Subject: Parcel drone for our hill and island rounds

Hello,

We deliver parcels and medicines to farms and small harbours where a van needs an hour for the last few kilometres. We want a battery-powered hexacopter with landing gear tall enough for the parcel to ride underneath. We would buy 50 a year.

It must carry 6 kg in a box of 260 x 350 x 190 mm, which one person loads while the aircraft stands on the ground. Take-off mass must stay below 25 kg, where our operating permit ends. It has to fly for 16 minutes with the full load, from depots up to 800 m above the sea, with enough spare thrust for gusts. Our pads are 2.5 m square, and the turning rotors must stay inside them.

Between rounds it travels in a van, in a bay 850 x 850 mm and 850 mm high. One driver must be able to make it ready and pack it away without tools. The same goes for changing batteries. We already own chargers and a stock of packs, so please use those: lithium-polymer, 22.2 V, 22 Ah, 190 x 90 x 70 mm, 2.7 kg each.

Landings are not always gentle; please allow for 3 g. It flies at night and in light rain, so it needs position lights, anti-collision beacons and protection for its electronics. Our control room needs a mobile data link with a view forward and down, and the law asks for a remote identification transmitter.

We can pay about 15,000 euros for each aircraft, packs included, and we do not want to fund expensive tooling for so few.

Kind regards,
Head of fleet

**Design reasoning**

**What 24 kg asks of six rotors**

The permit ends at 25 kg and the parcel takes 6, so I budget 18 kg for the aircraft with its packs. That makes 24 kg, or 235 N, and 39 N for each rotor in a hover.

Large, slow rotors save energy, and the pad limits them. In a regular hexagon, neighbouring motors stand as far apart as each motor stands from the centre. With 1,500 mm between opposite motors that is 750 mm. Rotors of 716 mm leave 34 mm between discs and span 2,216 mm overall, inside the 2.5 m pad. I estimate 2,800 W in a loaded hover. Sixteen minutes (0.27 h) then takes 756 Wh. One of the customer's packs holds 488 Wh, which is too little; two hold 977 Wh, and the flight uses 77 % of it. Hover power rises roughly as the diameter falls, so 600 mm rotors would need about 3,340 W and 92 % of the packs. I keep the large ones.

The two packs go in series, at 44.4 V and 63 A. In parallel they would give 126 A, with heavier leads and plugs.

Each rotor sits directly on a bought 8110 outrunner of 115 rpm/V, with its own two 6901 bearings. A hover takes 1.3 N m at 2,900 rpm. The controllers are set to 29 A and 4,000 rpm. At 0.083 N m/A, 29 A gives 2.4 N m, which is, before the motor's own losses, just what top speed at 800 m needs. Thrust there is at most 73 N, so six rotors give up to 438 N, or 1.86 times the weight. At sea level the current ends thrust at about 73 N too, and I take 80 N as the load on the structure.

**Which way the arms fold**

A 2.2 m aircraft must fit an 850 mm bay, so the arms fold, 280 mm from the centre. Folding upward would put the pin on top and the latch below, and lift would try to open the joint. At 80 N and 470 mm that is 37.6 N m. On a latch 38.5 mm from the pin it becomes almost 1,000 N, and a hand latch of this size is rated at 500 N.

So the pin lies low and the arm folds down. Lift presses the arm's root against the wall of its fork, at most 31.5 mm above the pin, with about 1.2 kN. The latch only holds the arm up on the ground. An arm with its rotor weighs about 0.9 kg, centred some 370 mm out, which asks 85 N of the hook. A jack screw behind the fork's wall sets the hook's draw to 0.35 mm, which I estimate at 260 N. Two polyurethane plugs rub on the fork's cheeks and brake an unlatched arm.

This choice sets the height of the landing gear. A folded arm reaches 470 mm to the motor's axis and 43.5 mm more to the edge of its bell. With the pin 587.5 mm above the ground, 74 mm remain. A gear made only for the parcel could be much shorter, but the motors would then strike the ground.

The blades fold too. Each turns on a steel sleeve clamped between hub and cap, so its screw can be tight while a wave washer alone sets the friction. With the hub turned across the arm and the blades laid toward the frame, the folded aircraft is 747 mm across.

**Where the parcel rides**

A box under a hook would swing, and would have to be lifted to it. I use a cage between the legs, open at the rear behind a hinged gate with a pull plunger. The box slides in along two floor rails, and the tees at their ends have 15° ramps so that it doesn't catch. Clear space is 279 x 362 x 214 mm.

The floor rails lie on the gear's two cross tubes. At 3 g the parcel weighs 177 N, or 44 N at each of four crossings. Over 180 mm to the clamps by the leg that bends a cross tube with 7.9 N m, or 13 MPa in a 25 x 1.5 tube.

The legs lean out 20° to a track of 652 mm. One slit clamp, used 26 times, joins legs, cross tubes and plates. It needs no bonding on the tube, so a broken leg can be changed, together with the foot that is bonded into it.

**Frame, wiring and weather**

The frame is two laminate decks 38 mm apart, six milled hinge bases and six pocketed side members. The speed controllers stick to the inner faces of the members, which carry off their heat. Motor leads run through fork, root and tube, with a loop in the frame that can pay out the 23 mm that folding takes. Their plugs lie under 44 mm hand holes in the upper deck.

A distribution board feeds the controllers. A second board gives the autopilot two separate 5 V supplies, and the lamps and modem 12 V. Red, green and white lamps sit under the port and starboard motors and at the tail, with beacons on the nose mast and under the front cross tube. Modem and cameras share a gasketed nose housing, and the modem's heat leaves through an aluminium block to the plate above. The remote identification unit hangs beside it.

A cover with a foam seal protects packs and autopilot. It comes off with one spring clip and six hook tabs. The packs are strapped to a tray and have anti-spark plugs.

**Making fifty**

At 50 a year and this price, no part may need a costly mould. The cover is vacuum-formed ASA: an injection mould half a metre wide would add hundreds of euros to each aircraft. That process asks for draft and generous radii. The nose housing and lid are printed in nylon powder. Most fittings are milled or turned from 6061 aluminium, tubes are sawn from stock and laminate plates are routed. Motors, blades, latches, controllers and radios are bought.

For the decks and the tubes of legs, skids and cage I take phenolic laminate, which is cheap and easy to cut. Its static strength would do for the arms too: where the inner sleeve ends, 410 mm from the motor, 80 N gives 36 MPa in a 30 x 1.5 tube, against roughly 100 MPa in bending. But it is soft. At 7 GPa an arm would bend about 19 mm at that load, and 9 mm in a hover. So the arms are carbon-epoxy tube, which costs more but is about eight times as stiff. They bend 19 / 8 = 2.4 mm at 80 N, and 1.2 mm in a hover.

Assembly starts at the lower deck: hinge bases on dowels, members, boards, then legs, cage, cross tubes with skids, and nose. The arms are pinned and plugged in while the frame is open. The upper deck closes it, then come propellers, packs and cover.

**Against the brief**

- Take-off mass below 25 kg: 24 kg by budget; to be confirmed by adding up the parts, then by weighing.
- Parcel box and loading by one person: met, a box of 260 x 350 x 190 mm slides by hand into 279 x 362 x 214 mm.
- 16 minutes with 6 kg: 77 % of the packs by calculation; to be tested.
- Thrust at 800 m: at most 1.86 times the weight by calculation, before the motors' own losses; to be tested with the controllers at 29 A. Whether those losses leave enough for gusts must first be worked out from the motor's data.
- Pad of 2.5 m: met, 2,216 mm.
- Van bay: met, 747 mm across folded and 754 mm high.
- Folding and pack change without tools: met, with hand latches, a spring clip, hook tabs, straps and plugs.
- 3 g landing: to be tested. The arms then ask 255 N of hooks set to 260 N, so the joints have almost nothing in hand before they start to open. The latches reach their 500 N at about 6 g. Before release the jack screws need a larger draw, worked out against that rating, and the legs' bending has to be calculated.
- Light rain: to be tested. The lower deck has open air slots, so spray from below can reach the boards. Both boards are therefore coated against moisture, and their sockets and terminals sealed once the leads are on, which makes repairs slower.
- Lights, data link, both views and remote identification: fitted.
- Price: not costed; quotes have to show that it stays within 15,000 euros, packs included. The formed cover, printed housing, sawn tube and bought drives serve it.
- Arm stiffness for steady flight: not shown yet. Carbon arms bend 1.2 mm in a hover, but their natural frequency has to be worked out and kept clear of the rotors' speed, 48 turns a second in a hover. Phenolic ones would bend 9 mm, and I would not release an aircraft for flight with them.
- Current: within the ratings by calculation, if the controllers keep to their setting. At 34 A each, six motors could draw 6 x 34 = 204 A, against a 200 A fuse and plugs rated at 180 A lasting, and a blown fuse would stop all six rotors in the air. So each controller, a spare one too, is set to 29 A before it flies: 6 x 29 = 174 A. An error of 4 % would pass 180 A, so the accuracy of that limit must be measured. The price is that 29 x 0.083 = 2.4 N m leaves nothing for the motor's own losses at top speed 800 m up.

design.py (build123d, millimetres) builds the pieces and their assembly, and ends with product, the parts list, where each made piece names the folder of its shop programs. Its other words: bodies: what moves as one, the first standing still; joins: how the copies of a body hold; joints: a tree, each at 0 in the pose drawn; flexible: thin and springy; stops: copies that meet at the end of a range; cables: drawn only; order: each copy with the way it comes from, and how far; show: about six seconds of the product at work; bends: pressed aside as the other moves; carries: the load of its use; yearly: how many are made in a year; spec: the ratings, loads, sizes and flows of such a product; drives: what moves each axis; tools: tool points with their payload; balances: it walks, flies, swims or balances. Part 1 of 4:

FILE: design.py
"""Six-rotor parcel carrier, 1500 mm between opposite motors. The nose points to -y, port is +x."""
import math
from bisect import bisect
from collections import defaultdict

from build123d import *


# ---------------------------------------------------------------- layout
MOTOR_R, ARM_Z, HEIGHT = 750, 600, 754
ROTORS = {1: (300, 29), 2: (240, -30), 3: (180, 91), 4: (120, 27), 5: (60, -30), 6: (0, 85)}  # bearing of the arm and of the parked blades; odd rotors turn clockwise
BOND = 0.1  # play on the diameter of a bonded seat
LEAD_IN = 0.4
CLEAR = {2: 2.4, 2.5: 2.9, 3: 3.4, 4: 4.5, 5: 5.5}
COUNTERSINK = 6.72  # for ISO 10642 M3
TAP_DEPTH = {2.5: 7.5, 3: 8.5, 4: 11.5, 5: 15}
DOWEL_D, DOWEL_L, DOWEL_DEPTH, DOWEL_SLIP = 3, 8, 5, 3.05  # ISO 2338 3 x 8, pressed into a reamed hole

# ---------------------------------------------------------------- centre frame
FRAME_H, APOTHEM = 38, 220
HALF = FRAME_H / 2
LOWER_T, UPPER_T = 3, 2
FLOOR_Z, DECK_Z = ARM_Z - HALF, ARM_Z + HALF + UPPER_T  # top faces of the two decks
BELLY_Z = FLOOR_Z - LOWER_T
LOWER_TIP, UPPER_TIP = 273, 267
EAR_S, EAR_OUT = 30, 252  # the lower deck's ears, on which the handles stand
MEMBER_L, MEMBER_T, MEMBER_FLOOR = 202, 7, 1.5
BAY_PITCH, BAY_L, BAY_H, RIB, POCKET_R = 62, 54, 31, 3, 1.6
MEMBER_SCREW_S, MEMBER_SCREW_Z = 96, (-14, 0, 14)
HANDLE_BEARINGS, HANDLE_SPAN, HANDLE_OUT, HANDLE_H, HANDLE_D, HANDLE_R = (150, 330), 84, 246, 27, 7, 12
GROMMET_HOLE, GROMMET_D, GROMMET_BORE = 20, 26, 15
SMALL_HOLE, SMALL_D, SMALL_BORE, GROMMET_LIP = 8, 12, 5, 1.8  # rubber grommet 8 x 5
SWITCH_S, SWITCH_THREAD = 26, 12
POST_AF, POST_XY = 8, (75, 55)
HAND_HOLE, HAND_HOLE_R = 44, 184  # over each arm's plugs, inside the cover's seal

# ---------------------------------------------------------------- arm fold (x from the fold pin, z from the arm's axis)
FOLD_R, PIN_Z, PIN_D, PIN_PLAY = 280, -12.5, 6, 0.03
HEEL = HALF + PIN_Z  # from the pin to the root's two stop faces
FOLD_STOP, FOLD_STOP_R = (7, 24, 5), 3  # under the fork's wall: the folded root bears 11.5 from the pin
DRAG, DRAG_D, DRAG_L, DRAG_SEAT = (-0.5, 4), 8, 8, 6  # two plugs, squeezed 0.9, rub on the cheeks and brake the unlatched arm
DRAG_RELIEF_D, DRAG_RELIEF = 9, 4  # a counterbore gives each plug room to bulge
FORK_LEAD_IN = 1
ROOT_W, ROOT_END, COLLAR_T, SEAT_X = 33, 23, 5, 5.5
FORK_W, FORK_GAP, FLARE_X, CHEEK_BEVELS = 41, 35.2, -8, (5, 2)
CHEEK_END = ROOT_END - 0.4  # clear of the collar
WING_S, WING_T = 89, 10
WALL_X, HOLLOW_W, HOLLOW_R, CABLE_BORE = -20, 28, 6.5, 14
BASE_SCREWS, BASE_DOWEL = [(-37, 18.2), (-18, 16.5)], (-27.5, 17.8)
COLLAR_SCREW = (13.3, 15.5)
BUSH_OD, BUSH_L, BUSH_FLANGE, BUSH_T = 8, 8, 12, 1  # flanged composite bush 6 x 8 x 8 in an H7 bore
PIN_HEAD_D, PIN_HEAD_H, PIN_GROOVE, PIN_GROOVE_W, PIN_TIP = 9, 1.5, 4, 0.75, 1.5  # groove for DIN 6799 4
PIN_GRIP, PIN_RELIEF_D, PIN_RELIEF_W = FORK_W + 0.3, 5.6, 0.8
CATCH_W, CATCH_T, CATCH_SEAT, CATCH_SCREW, CATCH_TAP, CATCH_BACK = 18, 3, 3.2, (-15.5, 5.5), 7.5, -9.7
CATCH_ADJUST, JACK_GAP, JACK_T, JACK_Z, JACK_L = 0.5, 1, 6, 12, 8  # an M4 jack screw behind the fork's wall moves the catch in its slots and takes the hook's pull
TONGUE_W, TONGUE_Z, LIP_T, LIP_CURL, LIP_SEAT = 8.4, 20, 3, 0.6, 3.7  # the lip curls over the hook's bar
LATCH_T, LATCH_SCREW, LATCH_EDGE, LATCH_DOWEL_Y = 2.5, (10, 12), 5.5, 11.5  # the base's inner edge bears on two dowels
LEVER_PIVOT, HOOK_PIVOT, HOOK_BAR_X, HOOK_BAR_D = (22, 27.5), (42, 26), 7, 3.5  # the pull runs 1.5 below the lever's pivot: past centre
HOOK_RISE, HOOK_LEG, HOOK_GAP = 10, (1.9, 3), 9
LEVER_TIP, LEVER_AJAR, LEVER_OPEN, HOOK_OPEN = (71, 32.5), 45, 80, 100
LATCH_DRAW = 0.35  # set by the jack screw; the arched hook is a spring: 260 N shut and 360 N at dead centre, against 85 N from the arm's weight

# ---------------------------------------------------------------- arm, motor block, motor
ARM_D, ARM_WALL, ARM_BOND = 30, 1.5, 0.2  # ground tube; play on the diameter for its glue
ARM_BOLT_IN, ARM_BOLT_HOLE = 8.5, 3.1  # an upright M3 through each end of the tube clocks the motor to the fold and backs up the glue
SLEEVE_L, SLEEVE_BORE = 55, 25
BLOCK_L, BLOCK_W, BLOCK_SEAT, BLOCK_BORE, BLOCK_ROOF, BLOCK_EDGE = 64, 38, 15, 28, 5, 2
ARM_L = MOTOR_R - BLOCK_L / 2 + BLOCK_SEAT - FOLD_R - SEAT_X
ROOT_BOLT_X, BLOCK_BOLT_X = SEAT_X + ARM_BOLT_IN, BLOCK_SEAT - ARM_BOLT_IN - BLOCK_L / 2
END_PLATE, END_PLATE_T, END_SCREW = 33, 1.5, 12.3
MOTOR_SCREW, MOTOR_ACCESS, LEAD_X, LEAD_HOLE = 12.5, 7.5, 20, 9  # four M4 on a 25 square
LAMP_X, LAMP_THREAD, LAMP_D, LAMP_H = 5, 10, 26, 30
MOTOR_D, MOTOR_H, CAN_Z, RIM_Z = 87, 29, 3, 23
STATOR_D, STATOR_BORE, STATOR_Z, STATOR_H, SLOTS, POLES, AIR_GAP = 81, 56, 8, 10, 36, 42, 0.3  # size 8110
SHAFT_D, BEARING_D, BEARING_W, BEARING_Z = 12, 24, 6, (1.5, 13)  # two 6901
TOP_RPM, PEAK_AMPS = 4000, 29  # the controllers' two limits; 800 m up, top speed gives 73 N of thrust at 2.4 N m, and a loaded hover takes 39 N, 1.3 N m and 2900 rpm
PROP_CIRCLE, SPIGOT_D = 20, 10  # four M3 and a spigot

# ---------------------------------------------------------------- propeller (z from the motor's seat)
HUB_L, HUB_W, HUB_T, BOSS_D, BOSS_H, PIVOT_R, PIVOT_HOLE = 84, 28, 4, 27, 9, 30, 5.2
PIVOT_D, PIVOT_PLAY, PIVOT_SEAT_D, PIVOT_SEAT = 8, 0.04, 8.1, 1.5  # each blade turns on a steel sleeve, which its screw clamps in seats of hub and cap
WAVE, WAVE_GAP = (16, 8.4, 0.5), 0.8  # a wave washer keeps the blade's friction
WASHER_D, WASHER_T, BLADE_ROOT_R, BLADE_ROOT_T = 20, 1, 11, 8
STOP_L, STOP_W, STOP_Y = 8.5, 5, 11
CAP_Z = BOSS_H + HUB_T + 2 * WASHER_T + BLADE_ROOT_T + WAVE_GAP
PIVOT_L = CAP_Z - BOSS_H - HUB_T + 2 * PIVOT_SEAT
CAP_ACCESS, CAP_SLOT = 6, (19, 16, 6)
# From the pivot: station, leading and trailing edge across, their heights, thickness, land at the edges.
BLADE_ROWS = [(16, 11, -11, 0, 0, 8, 8), (30, 13, -20, 1.5, -5, 6, 2.8), (50, 15, -36, 4, -14, 4.4, 1.4), (75, 16, -42, 5, -16, 4.2, 1.2),
              (110, 15.5, -41, 5, -12, 4, 1.2), (170, 14, -31, 5, -5, 3.4, 1.1), (240, 11, -22, 5, -0.5, 2.6, 1), (304, 8, -17, 5, 1.5, 2.2, 1),
              (315, 6, -17, 3.5, 0.5, 2.4, 1.4), (322, -1, -18, -3, -5.5, 3.2, 2.2), (327.5, -13, -19, -13, -14, 3.4, 3)]

# ---------------------------------------------------------------- cover (z from its rim)
COVER_Z, COVER_H, COVER_WALL = ARM_Z + HALF + 0.5, 126, 1.5
SKIRT_H, SKIRT_OVER, SKIRT_TIP, SKIRT_DRAFT = 6, 3.5, 269.5, 8
DOME_APOTHEM, DOME_CORNER, DOME_DRAFT, DOME_SHOULDER, DOME_FOOT = 184, 75, 5, 52, 8
BUMP_R, BUMP_BALL, BUMP_H = (223, 259), 7, 2.5
SEAL_APOTHEM, SEAL_W, SEAL_T = 197, 3, 3.5  # soft open-cell foam; the skirt squeezes it by 0.5, which a hand does
TAB, TAB_T, TAB_R = 25, 1.5, 241  # hook tabs, face to face under each point of the skirt, draw it down on the seal
COVER_POST_D, COVER_TIP_D, COVER_HOLE, COVER_GROMMET_D, CLIP_D, CLIP_HOLE = 12, 6, 9, 13, 1.6, 2  # the tip slides in its grommet
CLIP_Z = COVER_Z + COVER_H + GROMMET_LIP + CLIP_D / 2

# ---------------------------------------------------------------- under the cover and between the decks
PACK, PACK_X = (90, 190, 70), 57
TRAY, TRAY_T, TRAY_LIFT, PAD_T = (222, 204), 3, 8, 2
TRAY_Z = DECK_Z + TRAY_LIFT
PACK_Z = TRAY_Z + TRAY_T + PAD_T
STRAP_W, STRAP_T, STRAP_Y = 20, 1.5, 35
SOCKET, SOCKET_XY, SOCKET_SCREW, SOCKET_MOUTH = (36, 18), (60, 128), 14, (33, 15)  # QS10 panel connector
PAD_HOLE = 9  # over the tray's screws
FUSE, FUSE_SCREW_X = (60, 24, 18), 20  # between the two sockets
PILOT, PILOT_Y, PILOT_PLATE, PLATE_T = (94, 44, 31), -140, (128, 54), 2
PILOT_BASE, PILOT_SOCKETS_X, PILOT_SOCKET_Y = 17, (24, 32, 40), 10
POLE_PITCH, POLE_D, POLE_SLEEVE, XT60_OUT = 17, 10, 12.5, 6.4
DAMPER_XY, DAMPER_HOLE, DAMPER_H = (56, 19), 6, 10
GNSS_X, GNSS_LIFT, RECEIVER_X = -144, 90, 140  # the compass stands higher than the packs, 130 from their leads
GNSS_FEET = [(15, 0), (-6, 14), (-6, -14)]  # unevenly spaced, so that it fits one way only
ESC, ESC_S = (66, 30, 14), -48  # one on each side member
VOLTS = 44.4  # two packs in series
BOARD_T, BOARD_R, BOARD_LIFT, BOARD_HOLE = 2, 4, 10, 3.2
POWER_BOARD, POWER_HOLES = (120, 96), (54, 42)
OUTLETS_Y, FEED_Y, SENSE_XY = (-22, 0, 22), -40, (42, 40)  # the power board's sockets
TERMINAL_XY, TERMINAL_H, TERMINAL_PINS, TERMINAL_PITCH, TERMINAL_HOLE = (20, 38), 10, 5, 2.54, 1.5  # its two press-fit M6 terminals for the packs' leads
REGULATOR, REGULATOR_HOLES, REGULATOR_Y = (120, 80), (55, 17), -120
RAILS_X, INLET_Y, RAIL_OUTLET_Y = {"+5VA": -30, "+5VB": 2, "+12V": 34}, 32, -34.5  # each regulator has a feed of its own; the board's sockets
RAIL_OUTLETS = {"remote ID": (-42, "+5VA", 0.5), "autopilot A": (-32, "+5VA", 4), "autopilot B": (-8, "+5VB", 4), "lower beacon": (2, "+12V", 3), "upper beacon": (11, "+12V", 3),
                "modem": (20, "+12V", 8), "starboard lamp": (29, "+12V", 2), "tail lamp": (38, "+12V", 2), "port lamp": (47, "+12V", 2)}  # place, rail, watts
BOARD_Z = FLOOR_Z + BOARD_LIFT
DECK_WAYS = [(0, -107, 92, 14), (0, 20, 90, 40), (0, SOCKET_XY[1], FUSE[0] + 6, FUSE[1] + 10)]  # for cables, for air, and to change the fuse
KEY_HOLE = 8  # over the bolts of gear and nose
BELLY_WAYS = [(-140, -62), (-110, -175), (105, -125)]

# ---------------------------------------------------------------- landing gear
GEAR_D, GEAR_WALL, LEAN, TRACK, LEG_Y = 25, 1.5, 20, 652, 86
GEAR_BORE = GEAR_D - 2 * GEAR_WALL
SKID_L, SKID_CAP_T, SKID_CAP_PLUG = 624, 2, 8
BEAM, BEAM_WALL, BEAM_L, BEAM_SCREWS = 25, 2, 352, (122, 165)
BEAM_SLEEVE = 8  # keeps each bolt from crushing the beam
BRACKET_Z, BRACKET_W, BRACKET_EAR = BELLY_Z - BEAM, 30, 47
BRACKET_SEAT, BRACKET_END, BRACKET_BOLTS = 12, 42, (19, 35)  # along the leg, from the bracket's top
FOOT_LOW, FOOT_TOP, FOOT_PLUG, FOOT_SCREW = 9, 14.5, 18, 24  # along the leg, from the skid's axis
INSERT_L, INSERT_SEAT, INSERT_ACCESS = 28, 2, 9.5
LEG_TOP = (BRACKET_Z - GEAR_D / 2) / math.cos(math.radians(LEAN))
LEG_L = LEG_TOP - BRACKET_SEAT - FOOT_TOP - 0.5  # the cross bolts set its depth in the bracket
CLAMP_L, CLAMP_H, CLAMP_T, CLAMP_BOLTS, CLAMP_HOLE = 37, 14, 6, 31, 3.2
CLAMP_SLIT, CLAMP_BORE = 1, GEAR_D + 0.1  # as it slides on
CROSS_Z, CROSS_L, CROSS_CLAMPS, TEE_CLAMPS, HANGER_CLAMPS = 90, 544, (242, 265), (98, 82), (390, 359)
TEE_T, TEE_OUTLINE = 3, [(237, 70), (288, 70), (321, 84), (312, 110), (237, 110)]
HANGER_OUTLINE = [(156, 351), (180, 351), (183, 348), (220.5, 361.5), (206, 401.5), (170, 388.5), (156, 367)]
HANGER_X, HANGER_Z, HANGER_BLOCK, HANGER_SCREWS, LUG_SCREW_X = 157, 351, (14, 12, 21), [(161, 356), (161, 364)], 166.5
LUG_W, LUG_T, LUG_D = 10, 5, 17
TIES, TIED_LEAD, TIE_W = (424, 327, 140), 2, 2.5
CROSS_TIES = (-170, -48)
BEACON, BEACON_CLAMP_X, BEACON_PLATE = (32, 22, 7), 13, (34, 40)

# ---------------------------------------------------------------- parcel cage, for a box of 260 x 350 x 190
CAGE_X, CAGE_Y, CAGE_H, RAIL_D, BAR_D, CAGE_WALL = 148, 189, 230, 12, 10, 1
CAGE_LOW = CROSS_Z + GEAR_D / 2 + RAIL_D / 2
CAGE_TOP = CAGE_LOW + CAGE_H
FLOOR_RAIL_X, SIDE_RAIL_Z, FRONT_BAR_Z = 59, 161, 223
FITTING, FITTING_R, SOCKET_FLOOR, SHORT_ARM, LONG_ARM, TEE_L, CORNER_SCREW_X, CORNER_SCREW_Z = 16, 3.5, 7.5, 19, 28, 22, 15, 13.5
RAMP, RAMP_END, RAMP_NOTCH = 15, 5.8, 8  # the parcel slides from the floor rails up the tees, whose ramps end below the rails' tops
BAR_CLAMP_END, BAR_CLAMP_SLIT, BAR_CLAMP_SCREWS = 24, 1, [(x, z) for x in (10, 20) for z in (-7.6, 7.6)]
GATE_BACK, GATE_HEEL, GATE_T, GATE_BARS, GATE_H = 16, 6, 12, 30, 76  # the gate's pin stands GATE_BACK behind the post
GATE_SPINE, GATE_FACE, GATE_SEAT = 22, 29, 14  # from the pin inward: the middle of the block, its bar sockets, their floor
GATE_SCREW = (15, 8)
KNUCKLE_GAP = TEE_L + 0.3
PLUNGER_THREAD, PLUNGER_L, PLUNGER_PIN, PLUNGER_TRAVEL, PLUNGER_KNOB, KEEPER_HOLE = 8, 15, 4, 4, 13, 4.5  # the pin goes 3 into its keeper, and clears it by 1

# ---------------------------------------------------------------- nose
NOSE, NOSE_Y, NOSE_Z, NOSE_WALL, NOSE_R, LID_T = (82, 100, 42), -216, 528, 2, 10, 3
LID_SCREWS, LID_BOSSES, MODEM_POSTS, MODEM_Z = (31, 40), [(x, y) for x in (-20, 20) for y in (-12, 26)], (22, 26), 16  # from the housing's middle
LENS, LENS_Z, CAMERA_SCREWS, VENTS = 8.5, 20, [(x, y) for x in (-10.5, 10.5) for y in (0, -12.5)], [(x, z) for x in (-17.5, 17.5) for z in (10, 15, 20)]
MEMBRANE, LENS_COLLAR, LENS_COLLAR_H = (7, 17, 0.3), 14, 3  # behind each row of vents, and round each lens
GASKET_T, GASKET_SQUEEZE, LEDGE_W, LID_LIP = 1.5, 0.5, 2.3, 2  # foam, under the lid's lip and round the lenses
LID_WASHER = (9, 3.2, 1)
MODEM_T, RADIO_H, HEAT_BLOCK, HEAT_BLOCK_Y, HEAT_SCREW_Y, HEAT_PAD_T = 1.6, 5, (20, 24), -2, 6, 1.5  # the modem's 6 W pass through the lid to the nose plate, in the rotors' wash
ANTENNA_Y, ANTENNA_Z, ANTENNA_OUT, ANTENNA_L = (-28, 28), 28, 33, 163
NOSE_PLATE_T, NOSE_RAIL, NOSE_RAIL_X, NOSE_BOLTS_Y, RAIL_SCREW_Y = 3, (12, 76), 51, (-187, -170), -233
NOSE_TOP = NOSE_Z + NOSE[2]
NOSE_RAIL_T = BELLY_Z - NOSE_TOP - NOSE_PLATE_T
MAST_Y, MAST_D, MAST_TOP, MAST_FOOT, MAST_SCREW_X, MAST_LEAD = -250, 7, 712, (14, 14, 14), 11, 6.6
MAST_SET_SCREWS, MAST_TIE_Z, MAST_LEAD_D = (4.5, 10), 685, 2.5
LID_RIB = (4, 8)  # from the mast's screws to the plate's
TRANSMITTER = (38, 74, 41)


# ================================================================ features
UP, DOWN, ALONG_X, ALONG_Y = Vector(0, 0, 1), Vector(0, 0, -1), Vector(1, 0, 0), Vector(0, 1, 0)
STANDING, HANGING = (Align.CENTER, Align.CENTER, Align.MIN), (Align.CENTER, Align.CENTER, Align.MAX)
SIDES = (1, -1)


def sin(degrees):
    return math.sin(math.radians(degrees))


def cos(degrees):
    return math.cos(math.radians(degrees))


def corners(x, y):
    return [(i * x, j * y) for i in SIDES for j in SIDES]


def turned(points, degrees):
    return [(x * cos(degrees) - y * sin(degrees), x * sin(degrees) + y * cos(degrees)) for x, y in points]


def holes(mouths, way, d, depth, lead_in=0.0):
    """Round holes in the part being built, from their mouths along way."""
    with Locations(*[Plane(origin=mouth, z_dir=way) for mouth in mouths]):
        Cylinder(d / 2, depth, align=STANDING, mode=Mode.SUBTRACT)
        if lead_in:
            Cone(d / 2 + lead_in, d / 2, lead_in, align=STANDING, mode=Mode.SUBTRACT)


def dowel_holes(mouths, way):
    """Drilled, and reamed as deep as the dowel goes."""
    holes(mouths, way, DOWEL_D, DOWEL_DEPTH)
    holes(mouths, way, DOWEL_D - 0.2, DOWEL_DEPTH + 0.7)


def arm_bolt_hole(x):
    """Countersunk above the tube, and tapped below it."""
    holes([(x, 0, HALF)], DOWN, ARM_BOLT_HOLE, HALF, (COUNTERSINK - ARM_BOLT_HOLE) / 2)
    holes([(x, 0, -HALF)], UP, 3, HALF)


def run_bore(way, d, length):
    """Through the origin, for a tube that is threaded through: a lead-in at each end."""
    for end in SIDES:
        holes([end * way * length / 2], -end * way, d, length, LEAD_IN)


def rods(feet, way, d, length):
    with Locations(*[Plane(origin=foot, z_dir=way) for foot in feet]):
        Cylinder(d / 2, length, align=STANDING)


def block(x, y, z, mode=Mode.ADD):
    """A box between two values on each axis."""
    with Locations((sum(x) / 2, sum(y) / 2, sum(z) / 2)):
        Box(abs(x[1] - x[0]), abs(y[1] - y[0]), abs(z[1] - z[0]), mode=mode)


def tube(d, wall, length, cross_holes=()):
    """A tube along z; a cross hole is (z, way, diameter, depth from the surface)."""
    with BuildPart() as part:
        with BuildSketch():
            Circle(d / 2)
            Circle(d / 2 - wall, mode=Mode.SUBTRACT)
        extrude(amount=length)
        for z, way, hole, depth in cross_holes:
            holes([Vector(0, 0, z) - way * d / 2], way, hole, depth)
    return part.part


def flat_plate(outline, radius, thickness, bolts, bolt_d):
    with BuildPart() as plate:
        with BuildSketch() as face:
            Polygon(*outline, align=None)
            fillet(face.vertices(), radius)
            with Locations(*bolts):
                Circle(bolt_d / 2, mode=Mode.SUBTRACT)
        extrude(amount=thickness, dir=UP)
    return plate.part


# ================================================================ centre frame
def on_member(s, out):
    """Seen from an arm: the point s along the next side member and out from the frame's middle."""
    return out * cos(30) + s * sin(30), out * sin(30) - s * cos(30)


def frame_outline(tip, over, inner_r, outer_r):
    """The six-pointed plan of the frame, grown by over."""
    shoulder = on_member(MEMBER_L / 2 - over / 2, APOTHEM + over)
    point = [(shoulder[0], -shoulder[1]), (tip, -FORK_W / 2 - over), (tip, FORK_W / 2 + over), shoulder]
    with BuildSketch() as plan:
        Polygon(*[p for k in range(6) for p in turned(point, 60 * k)], align=None)
        fillet([v for v in plan.vertices() if v.center().length < tip - 5], inner_r)
        fillet([v for v in plan.vertices() if v.center().length > tip], outer_r)
    return plan.sketch


DECK_SCREWS = [p for k in range(6) for p in turned([(FOLD_R + x, side * y) for x, y in BASE_SCREWS for side in SIDES]
                                                   + [on_member(side * BAY_PITCH / 2, APOTHEM - MEMBER_T / 2) for side in SIDES], 60 * k)]
DECK_EAR = [(195, 15), (LOWER_TIP - 2, 15), (LOWER_TIP, FORK_W / 2), on_member(EAR_S + 3, EAR_OUT), on_member(EAR_S, APOTHEM), on_member(EAR_S, APOTHEM - 10)]
DECK_DOWELS = [p for k in range(6) for p in turned([(FOLD_R + BASE_DOWEL[0], side * BASE_DOWEL[1]) for side in SIDES], 60 * k)]
HANDLE_FEET = [p for bearing in HANDLE_BEARINGS for p in turned([(HANDLE_OUT, side * HANDLE_SPAN / 2) for side in SIDES], bearing)]
BEAM_BOLTS = [p for x in BEAM_SCREWS for p in corners(x, LEG_Y)]
BOARD_POSTS = corners(*POWER_HOLES) + [(x, y + REGULATOR_Y) for x, y in corners(*REGULATOR_HOLES)]
NOSE_BOLTS = [(side * NOSE_RAIL_X, y) for side in SIDES for y in NOSE_BOLTS_Y]
DAMPERS = [(x, y + PILOT_Y) for x, y in corners(*DAMPER_XY)]
SOCKETS = [(side * SOCKET_XY[0], SOCKET_XY[1]) for side in SIDES]
POLES_X = (-POLE_PITCH / 2, POLE_PITCH / 2)
GNSS_POSTS = [(GNSS_X + x, y) for x, y in GNSS_FEET]
SOCKET_SCREWS = [(x, y + side * SOCKET_SCREW) for x, y in SOCKETS for side in SIDES]
FUSE_SCREWS = [(side * FUSE_SCREW_X, SOCKET_XY[1]) for side in SIDES]


def make_lower_deck():
    with BuildPart() as deck:
        with BuildSketch() as plan:
            add(frame_outline(LOWER_TIP, 0, 10, 2))
            for bearing in HANDLE_BEARINGS:
                for side in SIDES:
                    ear = turned([(x, side * y) for x, y in DECK_EAR], bearing - 30 * side)
                    Polygon(*ear[::side], align=None)
                    fillet([plan.vertices().sort_by_distance((*p, 0))[0] for p in ear[3:5]], 4)
            with Locations(*DECK_SCREWS, *BOARD_POSTS, *NOSE_BOLTS, *FUSE_SCREWS, *corners(*POST_XY)):
                Circle(CLEAR[3] / 2, mode=Mode.SUBTRACT)
            with Locations(*DECK_DOWELS):
                Circle(DOWEL_SLIP / 2, mode=Mode.SUBTRACT)
            with PolarLocations(FOLD_R - HEEL, 6):  # room for the fold's stop
                RectangleRounded(2 * FOLD_STOP[0] + 0.6, FOLD_STOP[1] + 0.6, FOLD_STOP_R + 0.2, mode=Mode.SUBTRACT)
            with Locations(*BEAM_BOLTS, *HANDLE_FEET):
                Circle(CLEAR[4] / 2, mode=Mode.SUBTRACT)
            with Locations(*BELLY_WAYS):
                Circle(SMALL_HOLE / 2, mode=Mode.SUBTRACT)
            with PolarLocations(150, 6):  # air for the speed controllers
                SlotOverall(60, 10, mode=Mode.SUBTRACT)
        extrude(amount=LOWER_T, dir=UP)
    return deck.part


def make_upper_deck():
    with BuildPart() as deck:
        with BuildSketch():
            add(frame_outline(UPPER_TIP, 0, 10, 2))
            with PolarLocations(UPPER_TIP, 6):  # room for the latch's catch
                RectangleRounded(2 * (UPPER_TIP - FOLD_R - WALL_X) + 2, CATCH_W + 2, 3, mode=Mode.SUBTRACT)
            with Locations(*DECK_SCREWS, *corners(*POST_XY), *SOCKET_SCREWS):
                Circle(CLEAR[3] / 2, mode=Mode.SUBTRACT)
            with Locations(*GNSS_POSTS):
                Circle(CLEAR[4] / 2, mode=Mode.SUBTRACT)
            with PolarLocations(HAND_HOLE_R, 6):
                Circle(HAND_HOLE / 2, mode=Mode.SUBTRACT)
            with Locations(*DAMPERS):
                Circle(DAMPER_HOLE / 2, mode=Mode.SUBTRACT)
            with Locations(*BEAM_BOLTS, *NOSE_BOLTS):
                Circle(KEY_HOLE / 2, mode=Mode.SUBTRACT)
            with Locations(*SOCKETS):
                RectangleRounded(SOCKET[0] + 0.5, SOCKET[1] + 0.5, 2.5, mode=Mode.SUBTRACT)
            for x, y, length, width in DECK_WAYS:
                with Locations((x, y)):
                    RectangleRounded(length, width, 5, mode=Mode.SUBTRACT)
        extrude(amount=UPPER_T)
    return deck.part


def truss_pockets():
    """The four triangles of one bay."""
    with BuildSketch() as bay:
        Rectangle(BAY_L, BAY_H)
        for side in SIDES:
            Rectangle(2 * BAY_L, RIB, rotation=side * math.degrees(math.atan2(BAY_H, BAY_L)), mode=Mode.SUBTRACT)
        fillet(bay.vertices(), POCKET_R)
    return bay.sketch


def member(bays, middle_pocket=False, through=()):
    """A side of the frame: x along it, y up, its outer face on z = 0."""
    triangles = truss_pockets()
    with BuildPart() as side:
        Box(MEMBER_L, FRAME_H, MEMBER_T, align=HANGING)
        with BuildSketch():
            with Locations(*[(place * BAY_PITCH, 0) for place in bays]):
                add(triangles)
            if middle_pocket:
                RectangleRounded(BAY_L, BAY_H, 4)
        extrude(amount=MEMBER_T - MEMBER_FLOOR, dir=DOWN, mode=Mode.SUBTRACT)
        holes([(s * MEMBER_SCREW_S, z, 0) for s in SIDES for z in MEMBER_SCREW_Z], DOWN, CLEAR[3], MEMBER_T)
        for edge in SIDES:
            holes([(s * BAY_PITCH / 2, edge * HALF, -MEMBER_T / 2) for s in SIDES], -edge * ALONG_Y, 3, TAP_DEPTH[3])
        for x, y, d in through:
            holes([(x, y, 0)], DOWN, d, MEMBER_T)
    return side.part


def make_side_member():
    return member((-1, 0, 1))


def make_nose_member():
    return member(SIDES, middle_pocket=True, through=[(0, 0, GROMMET_HOLE)])


def make_tail_member():
    return member(SIDES, through=[(0, 0, LAMP_THREAD), (SWITCH_S, 0, SWITCH_THREAD)])


def make_handle():
    with BuildPart() as handle:
        with BuildLine() as path:
            FilletPolyline((0, 0, 0), (0, 0, HANDLE_H), (HANDLE_SPAN, 0, HANDLE_H), (HANDLE_SPAN, 0, 0), radius=HANDLE_R)
        with BuildSketch():
            Circle(HANDLE_D / 2)
        sweep(path=path.line)
        holes([(0, 0, 0), (HANDLE_SPAN, 0, 0)], UP, 4, TAP_DEPTH[4])
    return handle.part


def make_deck_post():
    with BuildPart() as post:
        with BuildSketch():
            RegularPolygon(POST_AF / 2, 6, major_radius=False)
        extrude(amount=FRAME_H)
        holes([(0, 0, 0)], UP, 3, TAP_DEPTH[3])
        holes([(0, 0, FRAME_H)], DOWN, 3, TAP_DEPTH[3])
    return post.part


# ================================================================ arm fold
LATCH_DOWELS = [(LATCH_EDGE - DOWEL_D / 2, side * LATCH_DOWEL_Y) for side in SIDES]
CATCH_Z, TONGUE_TOP, LIP_X = HALF - CATCH_SEAT, HOOK_PIVOT[1] - HOOK_BAR_D / 2, HOOK_BAR_X + (HOOK_BAR_D - LIP_SEAT) / 2 - LATCH_DRAW
JACK_X, CATCH_FRONT, CATCH_TIP = WALL_X - JACK_GAP, -HEEL - CATCH_ADJUST, LIP_X + LIP_SEAT / 2 + LIP_T


def on_wing(s, out, side):
    x, y = on_member(s, out)
    return x - FOLD_R, side * y


def make_hinge_base():
    """A corner of the frame: two rebates for the side members, and the fork in which the arm folds."""
    seat, end = APOTHEM - MEMBER_T, MEMBER_L / 2 + 0.1
    flank = [on_wing(WING_S, seat - WING_T, 1), on_wing(WING_S, seat, 1), on_wing(end, seat, 1), on_wing(end, APOTHEM, 1), (FLARE_X, FORK_W / 2), (CHEEK_END, FORK_W / 2)]
    with BuildPart() as base:
        with BuildSketch():
            Polygon(*[(x, -y) for x, y in flank], *flank[::-1], align=None)
            with Locations((WALL_X, 0)):
                RectangleRounded(100, HOLLOW_W, HOLLOW_R, align=(Align.MAX, Align.CENTER), mode=Mode.SUBTRACT)
        extrude(amount=HALF, both=True)
        tips = base.edges().filter_by(Axis.Y).group_by(Axis.X)[-1].sort_by(Axis.Z)
        chamfer(tips[0], CHEEK_BEVELS[0])
        chamfer(tips[-1], CHEEK_BEVELS[1])
        block((-HEEL, ROOT_END), (-FORK_GAP / 2, FORK_GAP / 2), (-HALF, HALF), Mode.SUBTRACT)
        with BuildSketch():  # the fork's lead-in
            with Locations((CHEEK_END, FORK_GAP / 2), (CHEEK_END, -FORK_GAP / 2)):
                RegularPolygon(FORK_LEAD_IN, 4)
        extrude(amount=HALF, both=True, mode=Mode.SUBTRACT)
        with BuildSketch(Plane.XY.offset(-HALF)) as fold_stop:
            with Locations((-HEEL, 0)):
                Rectangle(*FOLD_STOP[:2], align=(Align.MAX, Align.CENTER))
            fillet(fold_stop.vertices().group_by(Axis.X)[0], FOLD_STOP_R)
        extrude(amount=-FOLD_STOP[2])
        block((WALL_X - HOLLOW_R, -HEEL), (-CATCH_W / 2 - 0.1, CATCH_W / 2 + 0.1), (HALF - CATCH_SEAT, HALF), Mode.SUBTRACT)
        holes([(-HEEL, 0, 0)], -ALONG_X, CABLE_BORE, -HEEL - WALL_X + 1)
        holes([(0, FORK_W / 2, PIN_Z)], -ALONG_Y, PIN_D, FORK_W)
        holes([(CATCH_SCREW[0], side * CATCH_SCREW[1], HALF - CATCH_SEAT) for side in SIDES], DOWN, 3, CATCH_TAP)
        dowel_holes([(BASE_DOWEL[0], side * BASE_DOWEL[1], -HALF) for side in SIDES], UP)
        for face in SIDES:
            holes([(x, side * y, face * HALF) for x, y in BASE_SCREWS for side in SIDES], -face * UP, 3, TAP_DEPTH[3])
            holes([(*on_wing(MEMBER_SCREW_S, seat, face), z) for z in MEMBER_SCREW_Z], Vector(-cos(30), -face * sin(30), 0), 3, TAP_DEPTH[3])
    return base.part


def make_arm_root():
    """Its inner face meets the fork's wall in flight, so that lift closes the joint; its underside meets it when folded."""
    with BuildPart() as root:
        block((-HEEL, ROOT_END), (-ROOT_W / 2, ROOT_W / 2), (-HALF, HALF))
        fillet(root.edges().filter_by(Axis.Y).group_by(Axis.X)[0].sort_by(Axis.Z)[0], HEEL + 1)
        holes([(ROOT_END, 0, 0)], -ALONG_X, ARM_D + ARM_BOND, ROOT_END - SEAT_X, LEAD_IN)
        arm_bolt_hole(ROOT_BOLT_X)
        holes([(SEAT_X, 0, 0)], -ALONG_X, CABLE_BORE, SEAT_X + HEEL)
        holes([(ROOT_END, y, z) for y, z in corners(*COLLAR_SCREW)], -ALONG_X, 2.5, TAP_DEPTH[2.5])
        for side in SIDES:
            holes([(0, side * ROOT_W / 2, PIN_Z)], -side * ALONG_Y, BUSH_OD, ROOT_W / 2 + 1, BUSH_T)
            holes([(DRAG[0], side * ROOT_W / 2, DRAG[1])], -side * ALONG_Y, DRAG_RELIEF_D, DRAG_RELIEF, LEAD_IN)
            holes([(DRAG[0], side * (ROOT_W / 2 - DRAG_RELIEF), DRAG[1])], -side * ALONG_Y, DRAG_D - 0.1, DRAG_SEAT - DRAG_RELIEF, LEAD_IN)
        holes([(LATCH_SCREW[0], side * LATCH_SCREW[1], HALF) for side in SIDES], DOWN, 3, 7.2)
        dowel_holes([(x, y, HALF) for x, y in LATCH_DOWELS], DOWN)
    return root.part


def make_root_collar():
    with BuildPart() as collar:
        with BuildSketch():
            RectangleRounded(FORK_W, FRAME_H, 2)
            with Locations(*corners(*COLLAR_SCREW)):
                Circle(CLEAR[2.5] / 2, mode=Mode.SUBTRACT)
        extrude(amount=COLLAR_T)
        holes([(0, 0, COLLAR_T)], DOWN, ARM_D + ARM_BOND, COLLAR_T, LEAD_IN)
    return collar.part


def make_hinge_pin():  # hardened and ground
    length = PIN_GRIP + PIN_GROOVE_W + PIN_TIP
    with BuildPart() as pin:
        Cylinder(PIN_HEAD_D / 2, PIN_HEAD_H, align=STANDING)
        Cylinder((PIN_D - PIN_PLAY) / 2, length, align=HANGING)
        chamfer(pin.edges().group_by(Axis.Z)[0], LEAD_IN)
        for z, d, width in ((0, PIN_RELIEF_D, PIN_RELIEF_W), (-PIN_GRIP, PIN_GROOVE, PIN_GROOVE_W)):
            with BuildSketch(Plane.XY.offset(z)):
                Circle(PIN_D)
                Circle(d / 2, mode=Mode.SUBTRACT)
            extrude(amount=-width, mode=Mode.SUBTRACT)
    return pin.part


def make_bush():
    with BuildPart() as bush:
        Cylinder(BUSH_OD / 2, BUSH_L - BUSH_T, align=HANGING)
        chamfer(bush.edges().group_by(Axis.Z)[0], 0.3)
        Cylinder(BUSH_FLANGE / 2, BUSH_T, align=STANDING)
        Hole(PIN_D / 2)
    return bush.part


def make_drag_plug():
    with BuildPart() as plug:
        Cylinder(DRAG_D / 2, DRAG_L, align=STANDING)
        chamfer(plug.edges().group_by(Axis.Z)[-1], 1.2)
    return plug.part


def make_latch_catch():
    """Its heel hangs behind the fork's wall, its tongue reaches over the root."""
    back, low, top, wide, narrow = JACK_X - JACK_T, JACK_Z - 4, HOOK_PIVOT[1] + LIP_SEAT / 2 + 2, CATCH_W / 2, TONGUE_W / 2
    flank = [(back, wide), (CATCH_FRONT + 1, wide), (CATCH_FRONT + 7, narrow), (CATCH_TIP, narrow)]
    with BuildPart() as catch:
        with BuildSketch(Plane.XY.offset(low)) as plan:
            Polygon(*[(x, -y) for x, y in flank], *flank[::-1], align=None)
            fillet(plan.vertices().group_by(Axis.X)[2], 5)
            with Locations(*[(CATCH_SCREW[0], side * CATCH_SCREW[1]) for side in SIDES]):
                SlotCenterToCenter(2 * CATCH_ADJUST, CLEAR[3], mode=Mode.SUBTRACT)
        extrude(amount=top - low)
        for x, z in (((back, CATCH_BACK), (CATCH_Z + CATCH_T, top)), ((CATCH_BACK, LIP_X + LIP_CURL), (TONGUE_TOP, top)),
                     ((JACK_X, CATCH_FRONT), (low, CATCH_Z)), ((CATCH_FRONT, CATCH_TIP), (low, TONGUE_Z))):
            block(x, (-wide, wide), z, Mode.SUBTRACT)
        holes([(LIP_X, wide, HOOK_PIVOT[1])], -ALONG_Y, LIP_SEAT, CATCH_W)
        holes([(back, 0, JACK_Z)], ALONG_X, 4, JACK_T)
    return catch.part


def make_latch_base():
    x, z = LEVER_PIVOT
    with BuildPart() as base:
        with BuildSketch(Plane.XY.offset(HALF)):
            with Locations((x + 3, 0)):
                RectangleRounded(24, 16, 2)
            with Locations((LATCH_EDGE, 0)):
                RectangleRounded(15, 2 * LATCH_SCREW[1] + 8, 3, align=(Align.MIN, Align.CENTER))
            with Locations((LATCH_SCREW[0] - 3, 0)):
                Rectangle(12, 15, mode=Mode.SUBTRACT)
            with Locations(*[(LATCH_SCREW[0], side * LATCH_SCREW[1]) for side in SIDES]):
                Circle(CLEAR[3] / 2, mode=Mode.SUBTRACT)
        extrude(amount=LATCH_T)
        block((x - 5, x + 4), (-2, 2), (HALF + LATCH_T, z + 3))
        rods([(x, -4.4, z)], ALONG_Y, 3, 8.8)
        rods([(x, 0, z + 3)], UP, 3.4, 11)  # safety catch
    return base.part


def make_latch_lever():
    (x, z), (hx, hz) = LEVER_PIVOT, HOOK_PIVOT
    slope = math.degrees(math.atan2(LEVER_TIP[1] - hz, LEVER_TIP[0] - hx))
    with BuildPart() as lever:
        with BuildSketch(Plane.XZ):
            with Locations(((x + hx) / 2, (z + hz) / 2)):
                SlotCenterToCenter(math.hypot(hx - x, hz - z), 6, rotation=math.degrees(math.atan2(hz - z, hx - x)))
            with Locations((x + 13, HALF + LATCH_T)):
                Rectangle(3, 4, align=(Align.CENTER, Align.MIN))
        extrude(amount=4.4, both=True)
        block((x - 5, x + 10), (-2.1, 2.1), (HALF, z + 5), Mode.SUBTRACT)
        with BuildSketch(Plane(origin=(hx, 0, hz), x_dir=(cos(slope), 0, sin(slope)), z_dir=(-sin(slope), 0, cos(slope)))):
            Rectangle(8, 8, align=(Align.MIN, Align.CENTER))
            with Locations((19, 0)):
                RectangleRounded(26, 14, 5)
        extrude(amount=2, both=True)
        rods([(hx, -HOOK_GAP / 2 - HOOK_LEG[0], hz)], ALONG_Y, 2.5, HOOK_GAP + 2 * HOOK_LEG[0])
        holes([(x, -5, z)], ALONG_Y, 3.06, 10)
    return lever.part


def make_latch_hook():
    (hx, hz), half = HOOK_PIVOT, HOOK_GAP / 2 + HOOK_LEG[0]
    with BuildPart() as hook:
        with BuildSketch(Plane.XZ):
            SlotArc(Edge.make_three_point_arc((hx, hz), ((hx + HOOK_BAR_X) / 2, hz + HOOK_RISE), (HOOK_BAR_X, hz)), HOOK_LEG[1])
            with Locations(HOOK_PIVOT):
                Circle(2.6)
                Circle(1.28, mode=Mode.SUBTRACT)
        extrude(amount=half, both=True)
        block((0, hx + 5), (-HOOK_GAP / 2, HOOK_GAP / 2), (HALF, hz + 15), Mode.SUBTRACT)
        rods([(HOOK_BAR_X, -half, hz)], ALONG_Y, HOOK_BAR_D, 2 * half)
    return hook.part


# ================================================================ arm and motor
SLEEVE_D = ARM_D - 2 * ARM_WALL - ARM_BOND
ARM_HOLES, SLEEVE_HOLES = [(z, ALONG_X, ARM_BOLT_HOLE, ARM_D) for z in (ARM_BOLT_IN, ARM_L - ARM_BOLT_IN)], [(ARM_BOLT_IN, ALONG_X, ARM_BOLT_HOLE, SLEEVE_D)]


def make_arm_tube():
    return tube(ARM_D, ARM_WALL, ARM_L, ARM_HOLES)


def make_arm_sleeve():
    with BuildPart() as sleeve:
        add(tube(SLEEVE_D, (SLEEVE_D - SLEEVE_BORE) / 2, SLEEVE_L, SLEEVE_HOLES))
        chamfer(sleeve.edges().group_by(Axis.Z)[-1].sort_by(SortBy.RADIUS)[-1], 0.3)
    return sleeve.part


def make_motor_block():
    """The motor's axis is z, the arm comes from -x."""
    with BuildPart() as part:
        Box(BLOCK_L, BLOCK_W, FRAME_H)
        fillet(part.edges().filter_by(Axis.Z).group_by(Axis.X)[-1], BLOCK_EDGE)
        holes([(-BLOCK_L / 2, 0, 0)], ALONG_X, ARM_D + ARM_BOND, BLOCK_SEAT, LEAD_IN)
        arm_bolt_hole(BLOCK_BOLT_X)
        holes([(BLOCK_L / 2, 0, 0)], -ALONG_X, BLOCK_BORE, BLOCK_L - BLOCK_SEAT)
        holes([(BLOCK_L / 2, y, z) for y, z in corners(END_SCREW, END_SCREW)], -ALONG_X, 2.5, TAP_DEPTH[2.5])
        holes([(x, y, -HALF) for x, y in corners(MOTOR_SCREW, MOTOR_SCREW)], UP, MOTOR_ACCESS, FRAME_H - BLOCK_ROOF)
        holes([(x, y, HALF) for x, y in corners(MOTOR_SCREW, MOTOR_SCREW)], DOWN, CLEAR[4], BLOCK_ROOF)
        holes([(LEAD_X, 0, HALF)], DOWN, LEAD_HOLE, HALF)
        holes([(LAMP_X, 0, -HALF)], UP, LAMP_THREAD, HALF)  # M10 x 1, for a lamp or as a drain
    return part.part


def make_end_plate():
    return flat_plate([(i * END_PLATE / 2, j * END_PLATE / 2) for i, j in ((1, 1), (-1, 1), (-1, -1), (1, -1))], 2, END_PLATE_T, corners(END_SCREW, END_SCREW), CLEAR[2.5])


PROP_SCREWS = turned([(PROP_CIRCLE / 2, 0), (0, PROP_CIRCLE / 2), (-PROP_CIRCLE / 2, 0), (0, -PROP_CIRCLE / 2)], 45)


def make_motor_base():
    top, low, seat = BEARING_Z[1] + BEARING_W, BEARING_Z[0] + BEARING_W, BEARING_D / 2
    with BuildPart() as base:
        with BuildSketch(Plane.XZ):
            Polygon((seat, 0), (38, 0), (41, 2.5), (23, 2.5), (23, STATOR_Z), (STATOR_BORE / 2, STATOR_Z), (STATOR_BORE / 2, STATOR_Z + STATOR_H),
                    (25.5, STATOR_Z + STATOR_H), (25.5, 10), (14.5, 10), (14.5, top), (seat, top), (seat, BEARING_Z[1]), (seat - 1.2, BEARING_Z[1]), (seat - 1.2, low), (seat, low), align=None)
        revolve(axis=Axis.Z)
        with PolarLocations(31, 12):
            Cylinder(5, 2.5, align=STANDING, mode=Mode.SUBTRACT)
        holes([(x, y, 0) for x, y in corners(MOTOR_SCREW, MOTOR_SCREW)], UP, 4, 8.5)
        holes([(LEAD_X, 0, 0)], UP, LEAD_HOLE, 10)
    return base.part


def make_motor_stator():
    with BuildPart() as stator:
        with BuildSketch():
            Circle(STATOR_BORE / 2 + 2.5)
            with PolarLocations(35, SLOTS):
                Rectangle(10, 2.6)
            with PolarLocations(STATOR_D / 2 - 0.6, SLOTS):
                Rectangle(1, 5.4)
            Circle(STATOR_BORE / 2, mode=Mode.SUBTRACT)
        extrude(amount=STATOR_H)
    return stator.part


def make_motor_winding():
    with BuildPart() as winding:
        with PolarLocations(35, SLOTS):
            Box(8, 4.9, STATOR_H + 4)
            Box(8, 2.6, STATOR_H, mode=Mode.SUBTRACT)
        with BuildSketch(Plane.XY.offset(-STATOR_H / 2 - 2.6)):  # the star point and the phases' links
            Circle(33)
            Circle(29, mode=Mode.SUBTRACT)
        extrude(amount=1.2)
    return winding.part


def make_motor_bearing():
    with BuildPart() as bearing:
        Cylinder(BEARING_D / 2, BEARING_W, align=STANDING)
        Hole(SHAFT_D / 2)
        for z in (0, BEARING_W - 0.4):
            with BuildSketch(Plane.XY.offset(z)):
                Circle(BEARING_D / 2 - 1.5)
                Circle(SHAFT_D / 2 + 1.5, mode=Mode.SUBTRACT)
            extrude(amount=0.4, mode=Mode.SUBTRACT)
    return bearing.part

def make_motor_bell():
    r, top, shaft = MOTOR_D / 2, BEARING_Z[1] + BEARING_W, SHAFT_D / 2 - 0.02
    with BuildPart() as bell:
        with BuildSketch(Plane.XZ):
            Polygon((0, 0.4), (7.3, 0.4), (7.3, BEARING_Z[0] - 0.05), (shaft, BEARING_Z[0] - 0.05), (shaft, top), (7.3, top), (7.3, top + 1), (15, top + 1), (15, MOTOR_H - 4),
                    (r - 4, RIM_Z - 2), (r - 1, RIM_Z - 2), (r - 1, CAN_Z), (r, CAN_Z), (r, RIM_Z - 1), (r - 1, RIM_Z), (r - 4, RIM_Z), (15, MOTOR_H - 1), (15, MOTOR_H),
                    (SPIGOT_D / 2 - 0.02, MOTOR_H), (SPIGOT_D / 2 - 0.02, MOTOR_H + 3), (0, MOTOR_H + 3), align=None)
        revolve(axis=Axis.Z)
        with BuildSketch(Plane.XY.offset(top + 1.5)) as vents:
            Circle(r - 4.5)
            Circle(18, mode=Mode.SUBTRACT)
            with PolarLocations(r / 2, 6):
                Rectangle(r, 6, mode=Mode.SUBTRACT)
            fillet(vents.vertices(), 2.5)
        extrude(amount=10, mode=Mode.SUBTRACT)
        with Locations((0, 0, STATOR_Z + STATOR_H / 2)):
            with PolarLocations(STATOR_D / 2 + AIR_GAP + 1, POLES):
                Box(2, 4.8, STATOR_H + 1)
        holes([(x, y, MOTOR_H) for x, y in PROP_SCREWS], DOWN, 3, MOTOR_H - top - 1)
    return bell.part


# ================================================================ propeller
def make_hub():
    with BuildPart() as hub:
        Cylinder(BOSS_D / 2, BOSS_H, align=STANDING)
        with BuildSketch(Plane.XY.offset(BOSS_H)):
            SlotOverall(HUB_L, HUB_W)
        extrude(amount=HUB_T)
        top = BOSS_H + HUB_T
        with BuildSketch(Plane.XY.offset(top)):  # the blades' stops
            with Locations(*corners(PIVOT_R - BLADE_ROOT_R - STOP_L / 2, STOP_Y)):
                SlotOverall(STOP_L, STOP_W)
        extrude(amount=CAP_Z - top - 0.5)
        holes([(0, 0, 0)], UP, SPIGOT_D, top, LEAD_IN)
        holes([(x, y, 0) for x, y in PROP_SCREWS], UP, CLEAR[3], top)
        holes([(side * PIVOT_R, 0, BOSS_H) for side in SIDES], UP, PIVOT_HOLE, HUB_T)
        holes([(side * PIVOT_R, 0, top) for side in SIDES], DOWN, PIVOT_SEAT_D, PIVOT_SEAT)
    return hub.part


def make_hub_cap():
    with BuildPart() as cap:
        with BuildSketch():
            SlotOverall(HUB_L, HUB_W)
            with Locations((0, 0), *PROP_SCREWS):
                Circle(CAP_ACCESS / 2, mode=Mode.SUBTRACT)
            with GridLocations(2 * CAP_SLOT[0], 0, 2, 1):
                SlotOverall(*CAP_SLOT[1:], rotation=90, mode=Mode.SUBTRACT)
            with GridLocations(2 * PIVOT_R, 0, 2, 1):
                Circle(PIVOT_HOLE / 2, mode=Mode.SUBTRACT)
        extrude(amount=HUB_T)
        holes([(side * PIVOT_R, 0, 0) for side in SIDES], UP, PIVOT_SEAT_D, PIVOT_SEAT)
    return cap.part


def make_pivot_sleeve():
    with BuildPart() as sleeve:
        Cylinder((PIVOT_D - PIVOT_PLAY) / 2, PIVOT_L, align=STANDING)
        chamfer(sleeve.edges().filter_by(GeomType.CIRCLE), 0.3)
        Hole(PIVOT_HOLE / 2)
    return sleeve.part


def blade_row(x):
    """The blade's row at station x, on curves that pass through BLADE_ROWS without overshoot."""
    rates = [[(v - u) / (b[0] - a[0]) for u, v in zip(a, b)] for a, b in zip(BLADE_ROWS, BLADE_ROWS[1:])]
    slopes = [rates[0], *([2 * p * q / (p + q) if p * q > 0 else 0 for p, q in zip(a, b)] for a, b in zip(rates, rates[1:])), rates[-1]]
    k = min(bisect([row[0] for row in BLADE_ROWS], x), len(rates)) - 1
    h = BLADE_ROWS[k + 1][0] - BLADE_ROWS[k][0]
    t = (x - BLADE_ROWS[k][0]) / h
    return [(1 + 2 * t) * (1 - t) ** 2 * a + t * (1 - t) ** 2 * h * p + t * t * (3 - 2 * t) * b + t * t * (t - 1) * h * q
            for a, b, p, q in zip(BLADE_ROWS[k], BLADE_ROWS[k + 1], slopes[k], slopes[k + 1])]


BLADE_STATIONS = [a[0] + (b[0] - a[0]) * k / 4 for a, b in zip(BLADE_ROWS, BLADE_ROWS[1:]) for k in range(4)] + [BLADE_ROWS[-1][0]]


def blade_skin(station, hand, face):
    """The upper (face 1) or lower side of a cambered section, from the leading to the trailing edge."""
    x, lead, trail, lead_z, trail_z, thick, land = blade_row(station)
    nose, tail, shaped = Vector(x, hand * lead, lead_z), Vector(x, hand * trail, trail_z), 1 - land / thick
    camber = 0.03 * (lead - trail) * shaped
    rise = lambda u: 4 * camber * u * (1 - u) + face * (land + (thick - land) * 2.6 * math.sqrt(u) * (1 - u)) / 2
    chord = [0, 0.08, 0.2, 0.4, 0.6, 0.8, 1]
    return Edge.make_spline([nose + (tail - nose) * u + UP * rise(u) for u in chord], parameters=chord)


def aerofoil(station, hand):
    """A section, with a narrow land at each edge."""
    top, bottom = (blade_skin(station, hand, face) for face in SIDES)
    return Face(Wire([top, Edge.make_line(top @ 1, bottom @ 1), bottom, Edge.make_line(bottom @ 0, top @ 0)]))


def blade_root():
    with BuildPart() as root:
        with BuildSketch():
            Circle(BLADE_ROOT_R)
            Rectangle(BLADE_ROWS[0][0], 2 * BLADE_ROOT_R, align=(Align.MIN, Align.CENTER))
            Circle(PIVOT_D / 2, mode=Mode.SUBTRACT)
        extrude(amount=BLADE_ROOT_T / 2, both=True)
    return root.part


def blade(hand):
    """Along x from its pivot; hand 1 leads with +y and so turns anticlockwise."""
    with BuildPart() as part:
        add(blade_root())
        loft([aerofoil(x, hand) for x in BLADE_STATIONS])
    return part.part


def make_blade_anticlockwise():
    return blade(1)


def make_blade_clockwise():
    return blade(-1)


# ================================================================ cover, battery deck
def rounded_hexagon(apothem, corner):
    with BuildSketch() as plan:
        RegularPolygon(apothem, 6, major_radius=False)
        fillet(plan.vertices(), corner)
    return plan.sketch


def cover_form(inset, below=0.0):
    """The cover as a solid, inset from its outer face, and carried on below its rim."""
    over = below * math.tan(math.radians(SKIRT_DRAFT)) - inset
    skirt = SKIRT_H - inset
    with BuildPart() as form:
        rim = offset(frame_outline(SKIRT_TIP, SKIRT_OVER, 25, 7), over, mode=Mode.PRIVATE) if over else frame_outline(SKIRT_TIP, SKIRT_OVER, 25, 7)
        extrude(Pos(0, 0, -below) * rim, amount=skirt + below, dir=UP, taper=SKIRT_DRAFT)
        fillet(form.edges().group_by(Axis.Z)[-1], 4 - inset)
        extrude(Pos(0, 0, skirt) * rounded_hexagon(DOME_APOTHEM - inset, DOME_CORNER - inset), amount=COVER_H - SKIRT_H, dir=UP, taper=DOME_DRAFT)
        fillet(form.edges().group_by(Axis.Z)[-1], DOME_SHOULDER - inset)
        fillet(form.faces().filter_by(Plane.XY).sort_by(Axis.Z)[1].inner_wires()[0].edges(), DOME_FOOT + inset)
        with BuildSketch(Plane.XZ, mode=Mode.PRIVATE) as bump:
            with Locations((0, SKIRT_H + BUMP_H - BUMP_BALL)):
                Circle(BUMP_BALL - inset)
            with Locations((0, skirt - 0.5)):
                Rectangle(2 * BUMP_BALL, BUMP_BALL, align=Align.MIN, mode=Mode.INTERSECT)
        button = revolve(bump.sketch, Axis.Z, mode=Mode.PRIVATE)
        for r in BUMP_R:
            with PolarLocations(r, 6):
                add(button)
    return form.part


def make_cover():
    with BuildPart() as cover:
        add(cover_form(0))
        add(cover_form(COVER_WALL, 2), mode=Mode.SUBTRACT)
        holes([(0, 0, COVER_H)], DOWN, COVER_HOLE, 2 * COVER_WALL)
    return cover.part


def make_cover_seal():
    corner = DOME_CORNER + SEAL_APOTHEM - DOME_APOTHEM
    with BuildPart() as seal:
        with BuildSketch():
            add(rounded_hexagon(SEAL_APOTHEM + SEAL_W, corner + SEAL_W))
            add(rounded_hexagon(SEAL_APOTHEM, corner), mode=Mode.SUBTRACT)
        extrude(amount=SEAL_T)
    return seal.part


COVER_POST_L = HEIGHT - TRAY_Z - TRAY_T
COVER_POST_SHOULDER = COVER_Z + COVER_H - COVER_WALL - GROMMET_LIP - TRAY_Z - TRAY_T


def make_cover_post():
    with BuildPart() as post:
        Cylinder(COVER_POST_D / 2, COVER_POST_SHOULDER, align=STANDING)
        Cylinder(COVER_TIP_D / 2, COVER_POST_L, align=STANDING)
        chamfer(post.edges().group_by(Axis.Z)[-1], LEAD_IN)
        holes([(0, 0, 0)], UP, 4, TAP_DEPTH[4])
        holes([(-COVER_TIP_D / 2, 0, CLIP_Z - TRAY_Z - TRAY_T)], ALONG_X, CLIP_HOLE, COVER_TIP_D)
    return post.part


def make_battery_tray():
    with BuildPart() as tray:
        with BuildSketch():
            RectangleRounded(*TRAY, 12)
            with Locations(*[p for side in SIDES for p in corners(PACK_X + side * (PACK[0] / 2 + STRAP_T / 2), STRAP_Y)]):
                SlotOverall(STRAP_W + 6, 4.5, rotation=90, mode=Mode.SUBTRACT)
            with Locations(*corners(PACK_X, 78), (PACK_X, 0), (-PACK_X, 0)):
                RectangleRounded(60, 24, 8, mode=Mode.SUBTRACT)
            Circle(CLEAR[4] / 2, mode=Mode.SUBTRACT)
        extrude(amount=TRAY_T)
        with Locations(*[(x, y, TRAY_T) for x, y in corners(*POST_XY)]):
            CounterSinkHole(CLEAR[3] / 2, COUNTERSINK / 2, counter_sink_angle=90)
    return tray.part


def make_battery_pad():
    with BuildPart() as pad:
        with BuildSketch():
            RectangleRounded(PACK[0] - 6, PACK[1] - 6, 6)
            with Locations(*[(POST_XY[0] - PACK_X, side * POST_XY[1]) for side in SIDES]):
                Circle(PAD_HOLE / 2, mode=Mode.SUBTRACT)
        extrude(amount=PAD_T)
    return pad.part


def make_autopilot_plate():
    with BuildPart() as plate:
        with BuildSketch():
            RectangleRounded(*PILOT_PLATE, 8)
            with Locations(*corners(*DAMPER_XY)):
                Circle(DAMPER_HOLE / 2, mode=Mode.SUBTRACT)
        extrude(amount=PLATE_T)
    return plate.part


def circuit_board(size, screws):
    with BuildPart() as board:
        with BuildSketch():
            RectangleRounded(*size, BOARD_R)
            with Locations(*corners(*screws)):
                Circle(BOARD_HOLE / 2, mode=Mode.SUBTRACT)
        extrude(amount=BOARD_T)
    return board.part


def make_power_board():
    with BuildPart() as board:
        add(circuit_board(POWER_BOARD, POWER_HOLES))
        with Locations(*[(side * TERMINAL_XY[0], TERMINAL_XY[1]) for side in SIDES]):
            with GridLocations(TERMINAL_PITCH, TERMINAL_PITCH, TERMINAL_PINS, TERMINAL_PINS):
                Hole(TERMINAL_HOLE / 2)
    return board.part


def make_regulator_board():
    return circuit_board(REGULATOR, REGULATOR_HOLES)


# ================================================================ landing gear
def leg_x(z):
    return TRACK / 2 - (z - GEAR_D / 2) * math.tan(math.radians(LEAN))


def on_leg(along, across=0.0):
    """From where the leg's axis leaves the bracket's top: (x, z) of a point down the leg and outward of it."""
    return along * sin(LEAN) + across * cos(LEAN), -along * cos(LEAN) + across * sin(LEAN)


def leg_clamp_bolts(heights):
    return [(leg_x(z) + side * CLAMP_BOLTS / 2 * cos(LEAN), z + side * CLAMP_BOLTS / 2 * sin(LEAN)) for z in heights for side in SIDES]


def make_gear_beam():
    with BuildPart() as beam:
        with BuildSketch(Plane.YZ):
            Rectangle(BEAM, BEAM)
            Rectangle(BEAM - 2 * BEAM_WALL, BEAM - 2 * BEAM_WALL, mode=Mode.SUBTRACT)
        extrude(amount=BEAM_L / 2, both=True)
        holes([(side * x, 0, BEAM / 2) for x in BEAM_SCREWS for side in SIDES], DOWN, CLEAR[4], BEAM)
        holes([(side * x, 0, BEAM / 2) for x in BEAM_SCREWS for side in SIDES], DOWN, BEAM_SLEEVE + BOND, BEAM_WALL)
    return beam.part


def make_beam_sleeve():
    return tube(BEAM_SLEEVE, (BEAM_SLEEVE - CLEAR[4]) / 2, BEAM - BEAM_WALL)


BRACKET_POCKET, BRACKET_POCKET_DEPTH = [(20, -4), (BRACKET_EAR - 5, -4), (28, -27)], 3
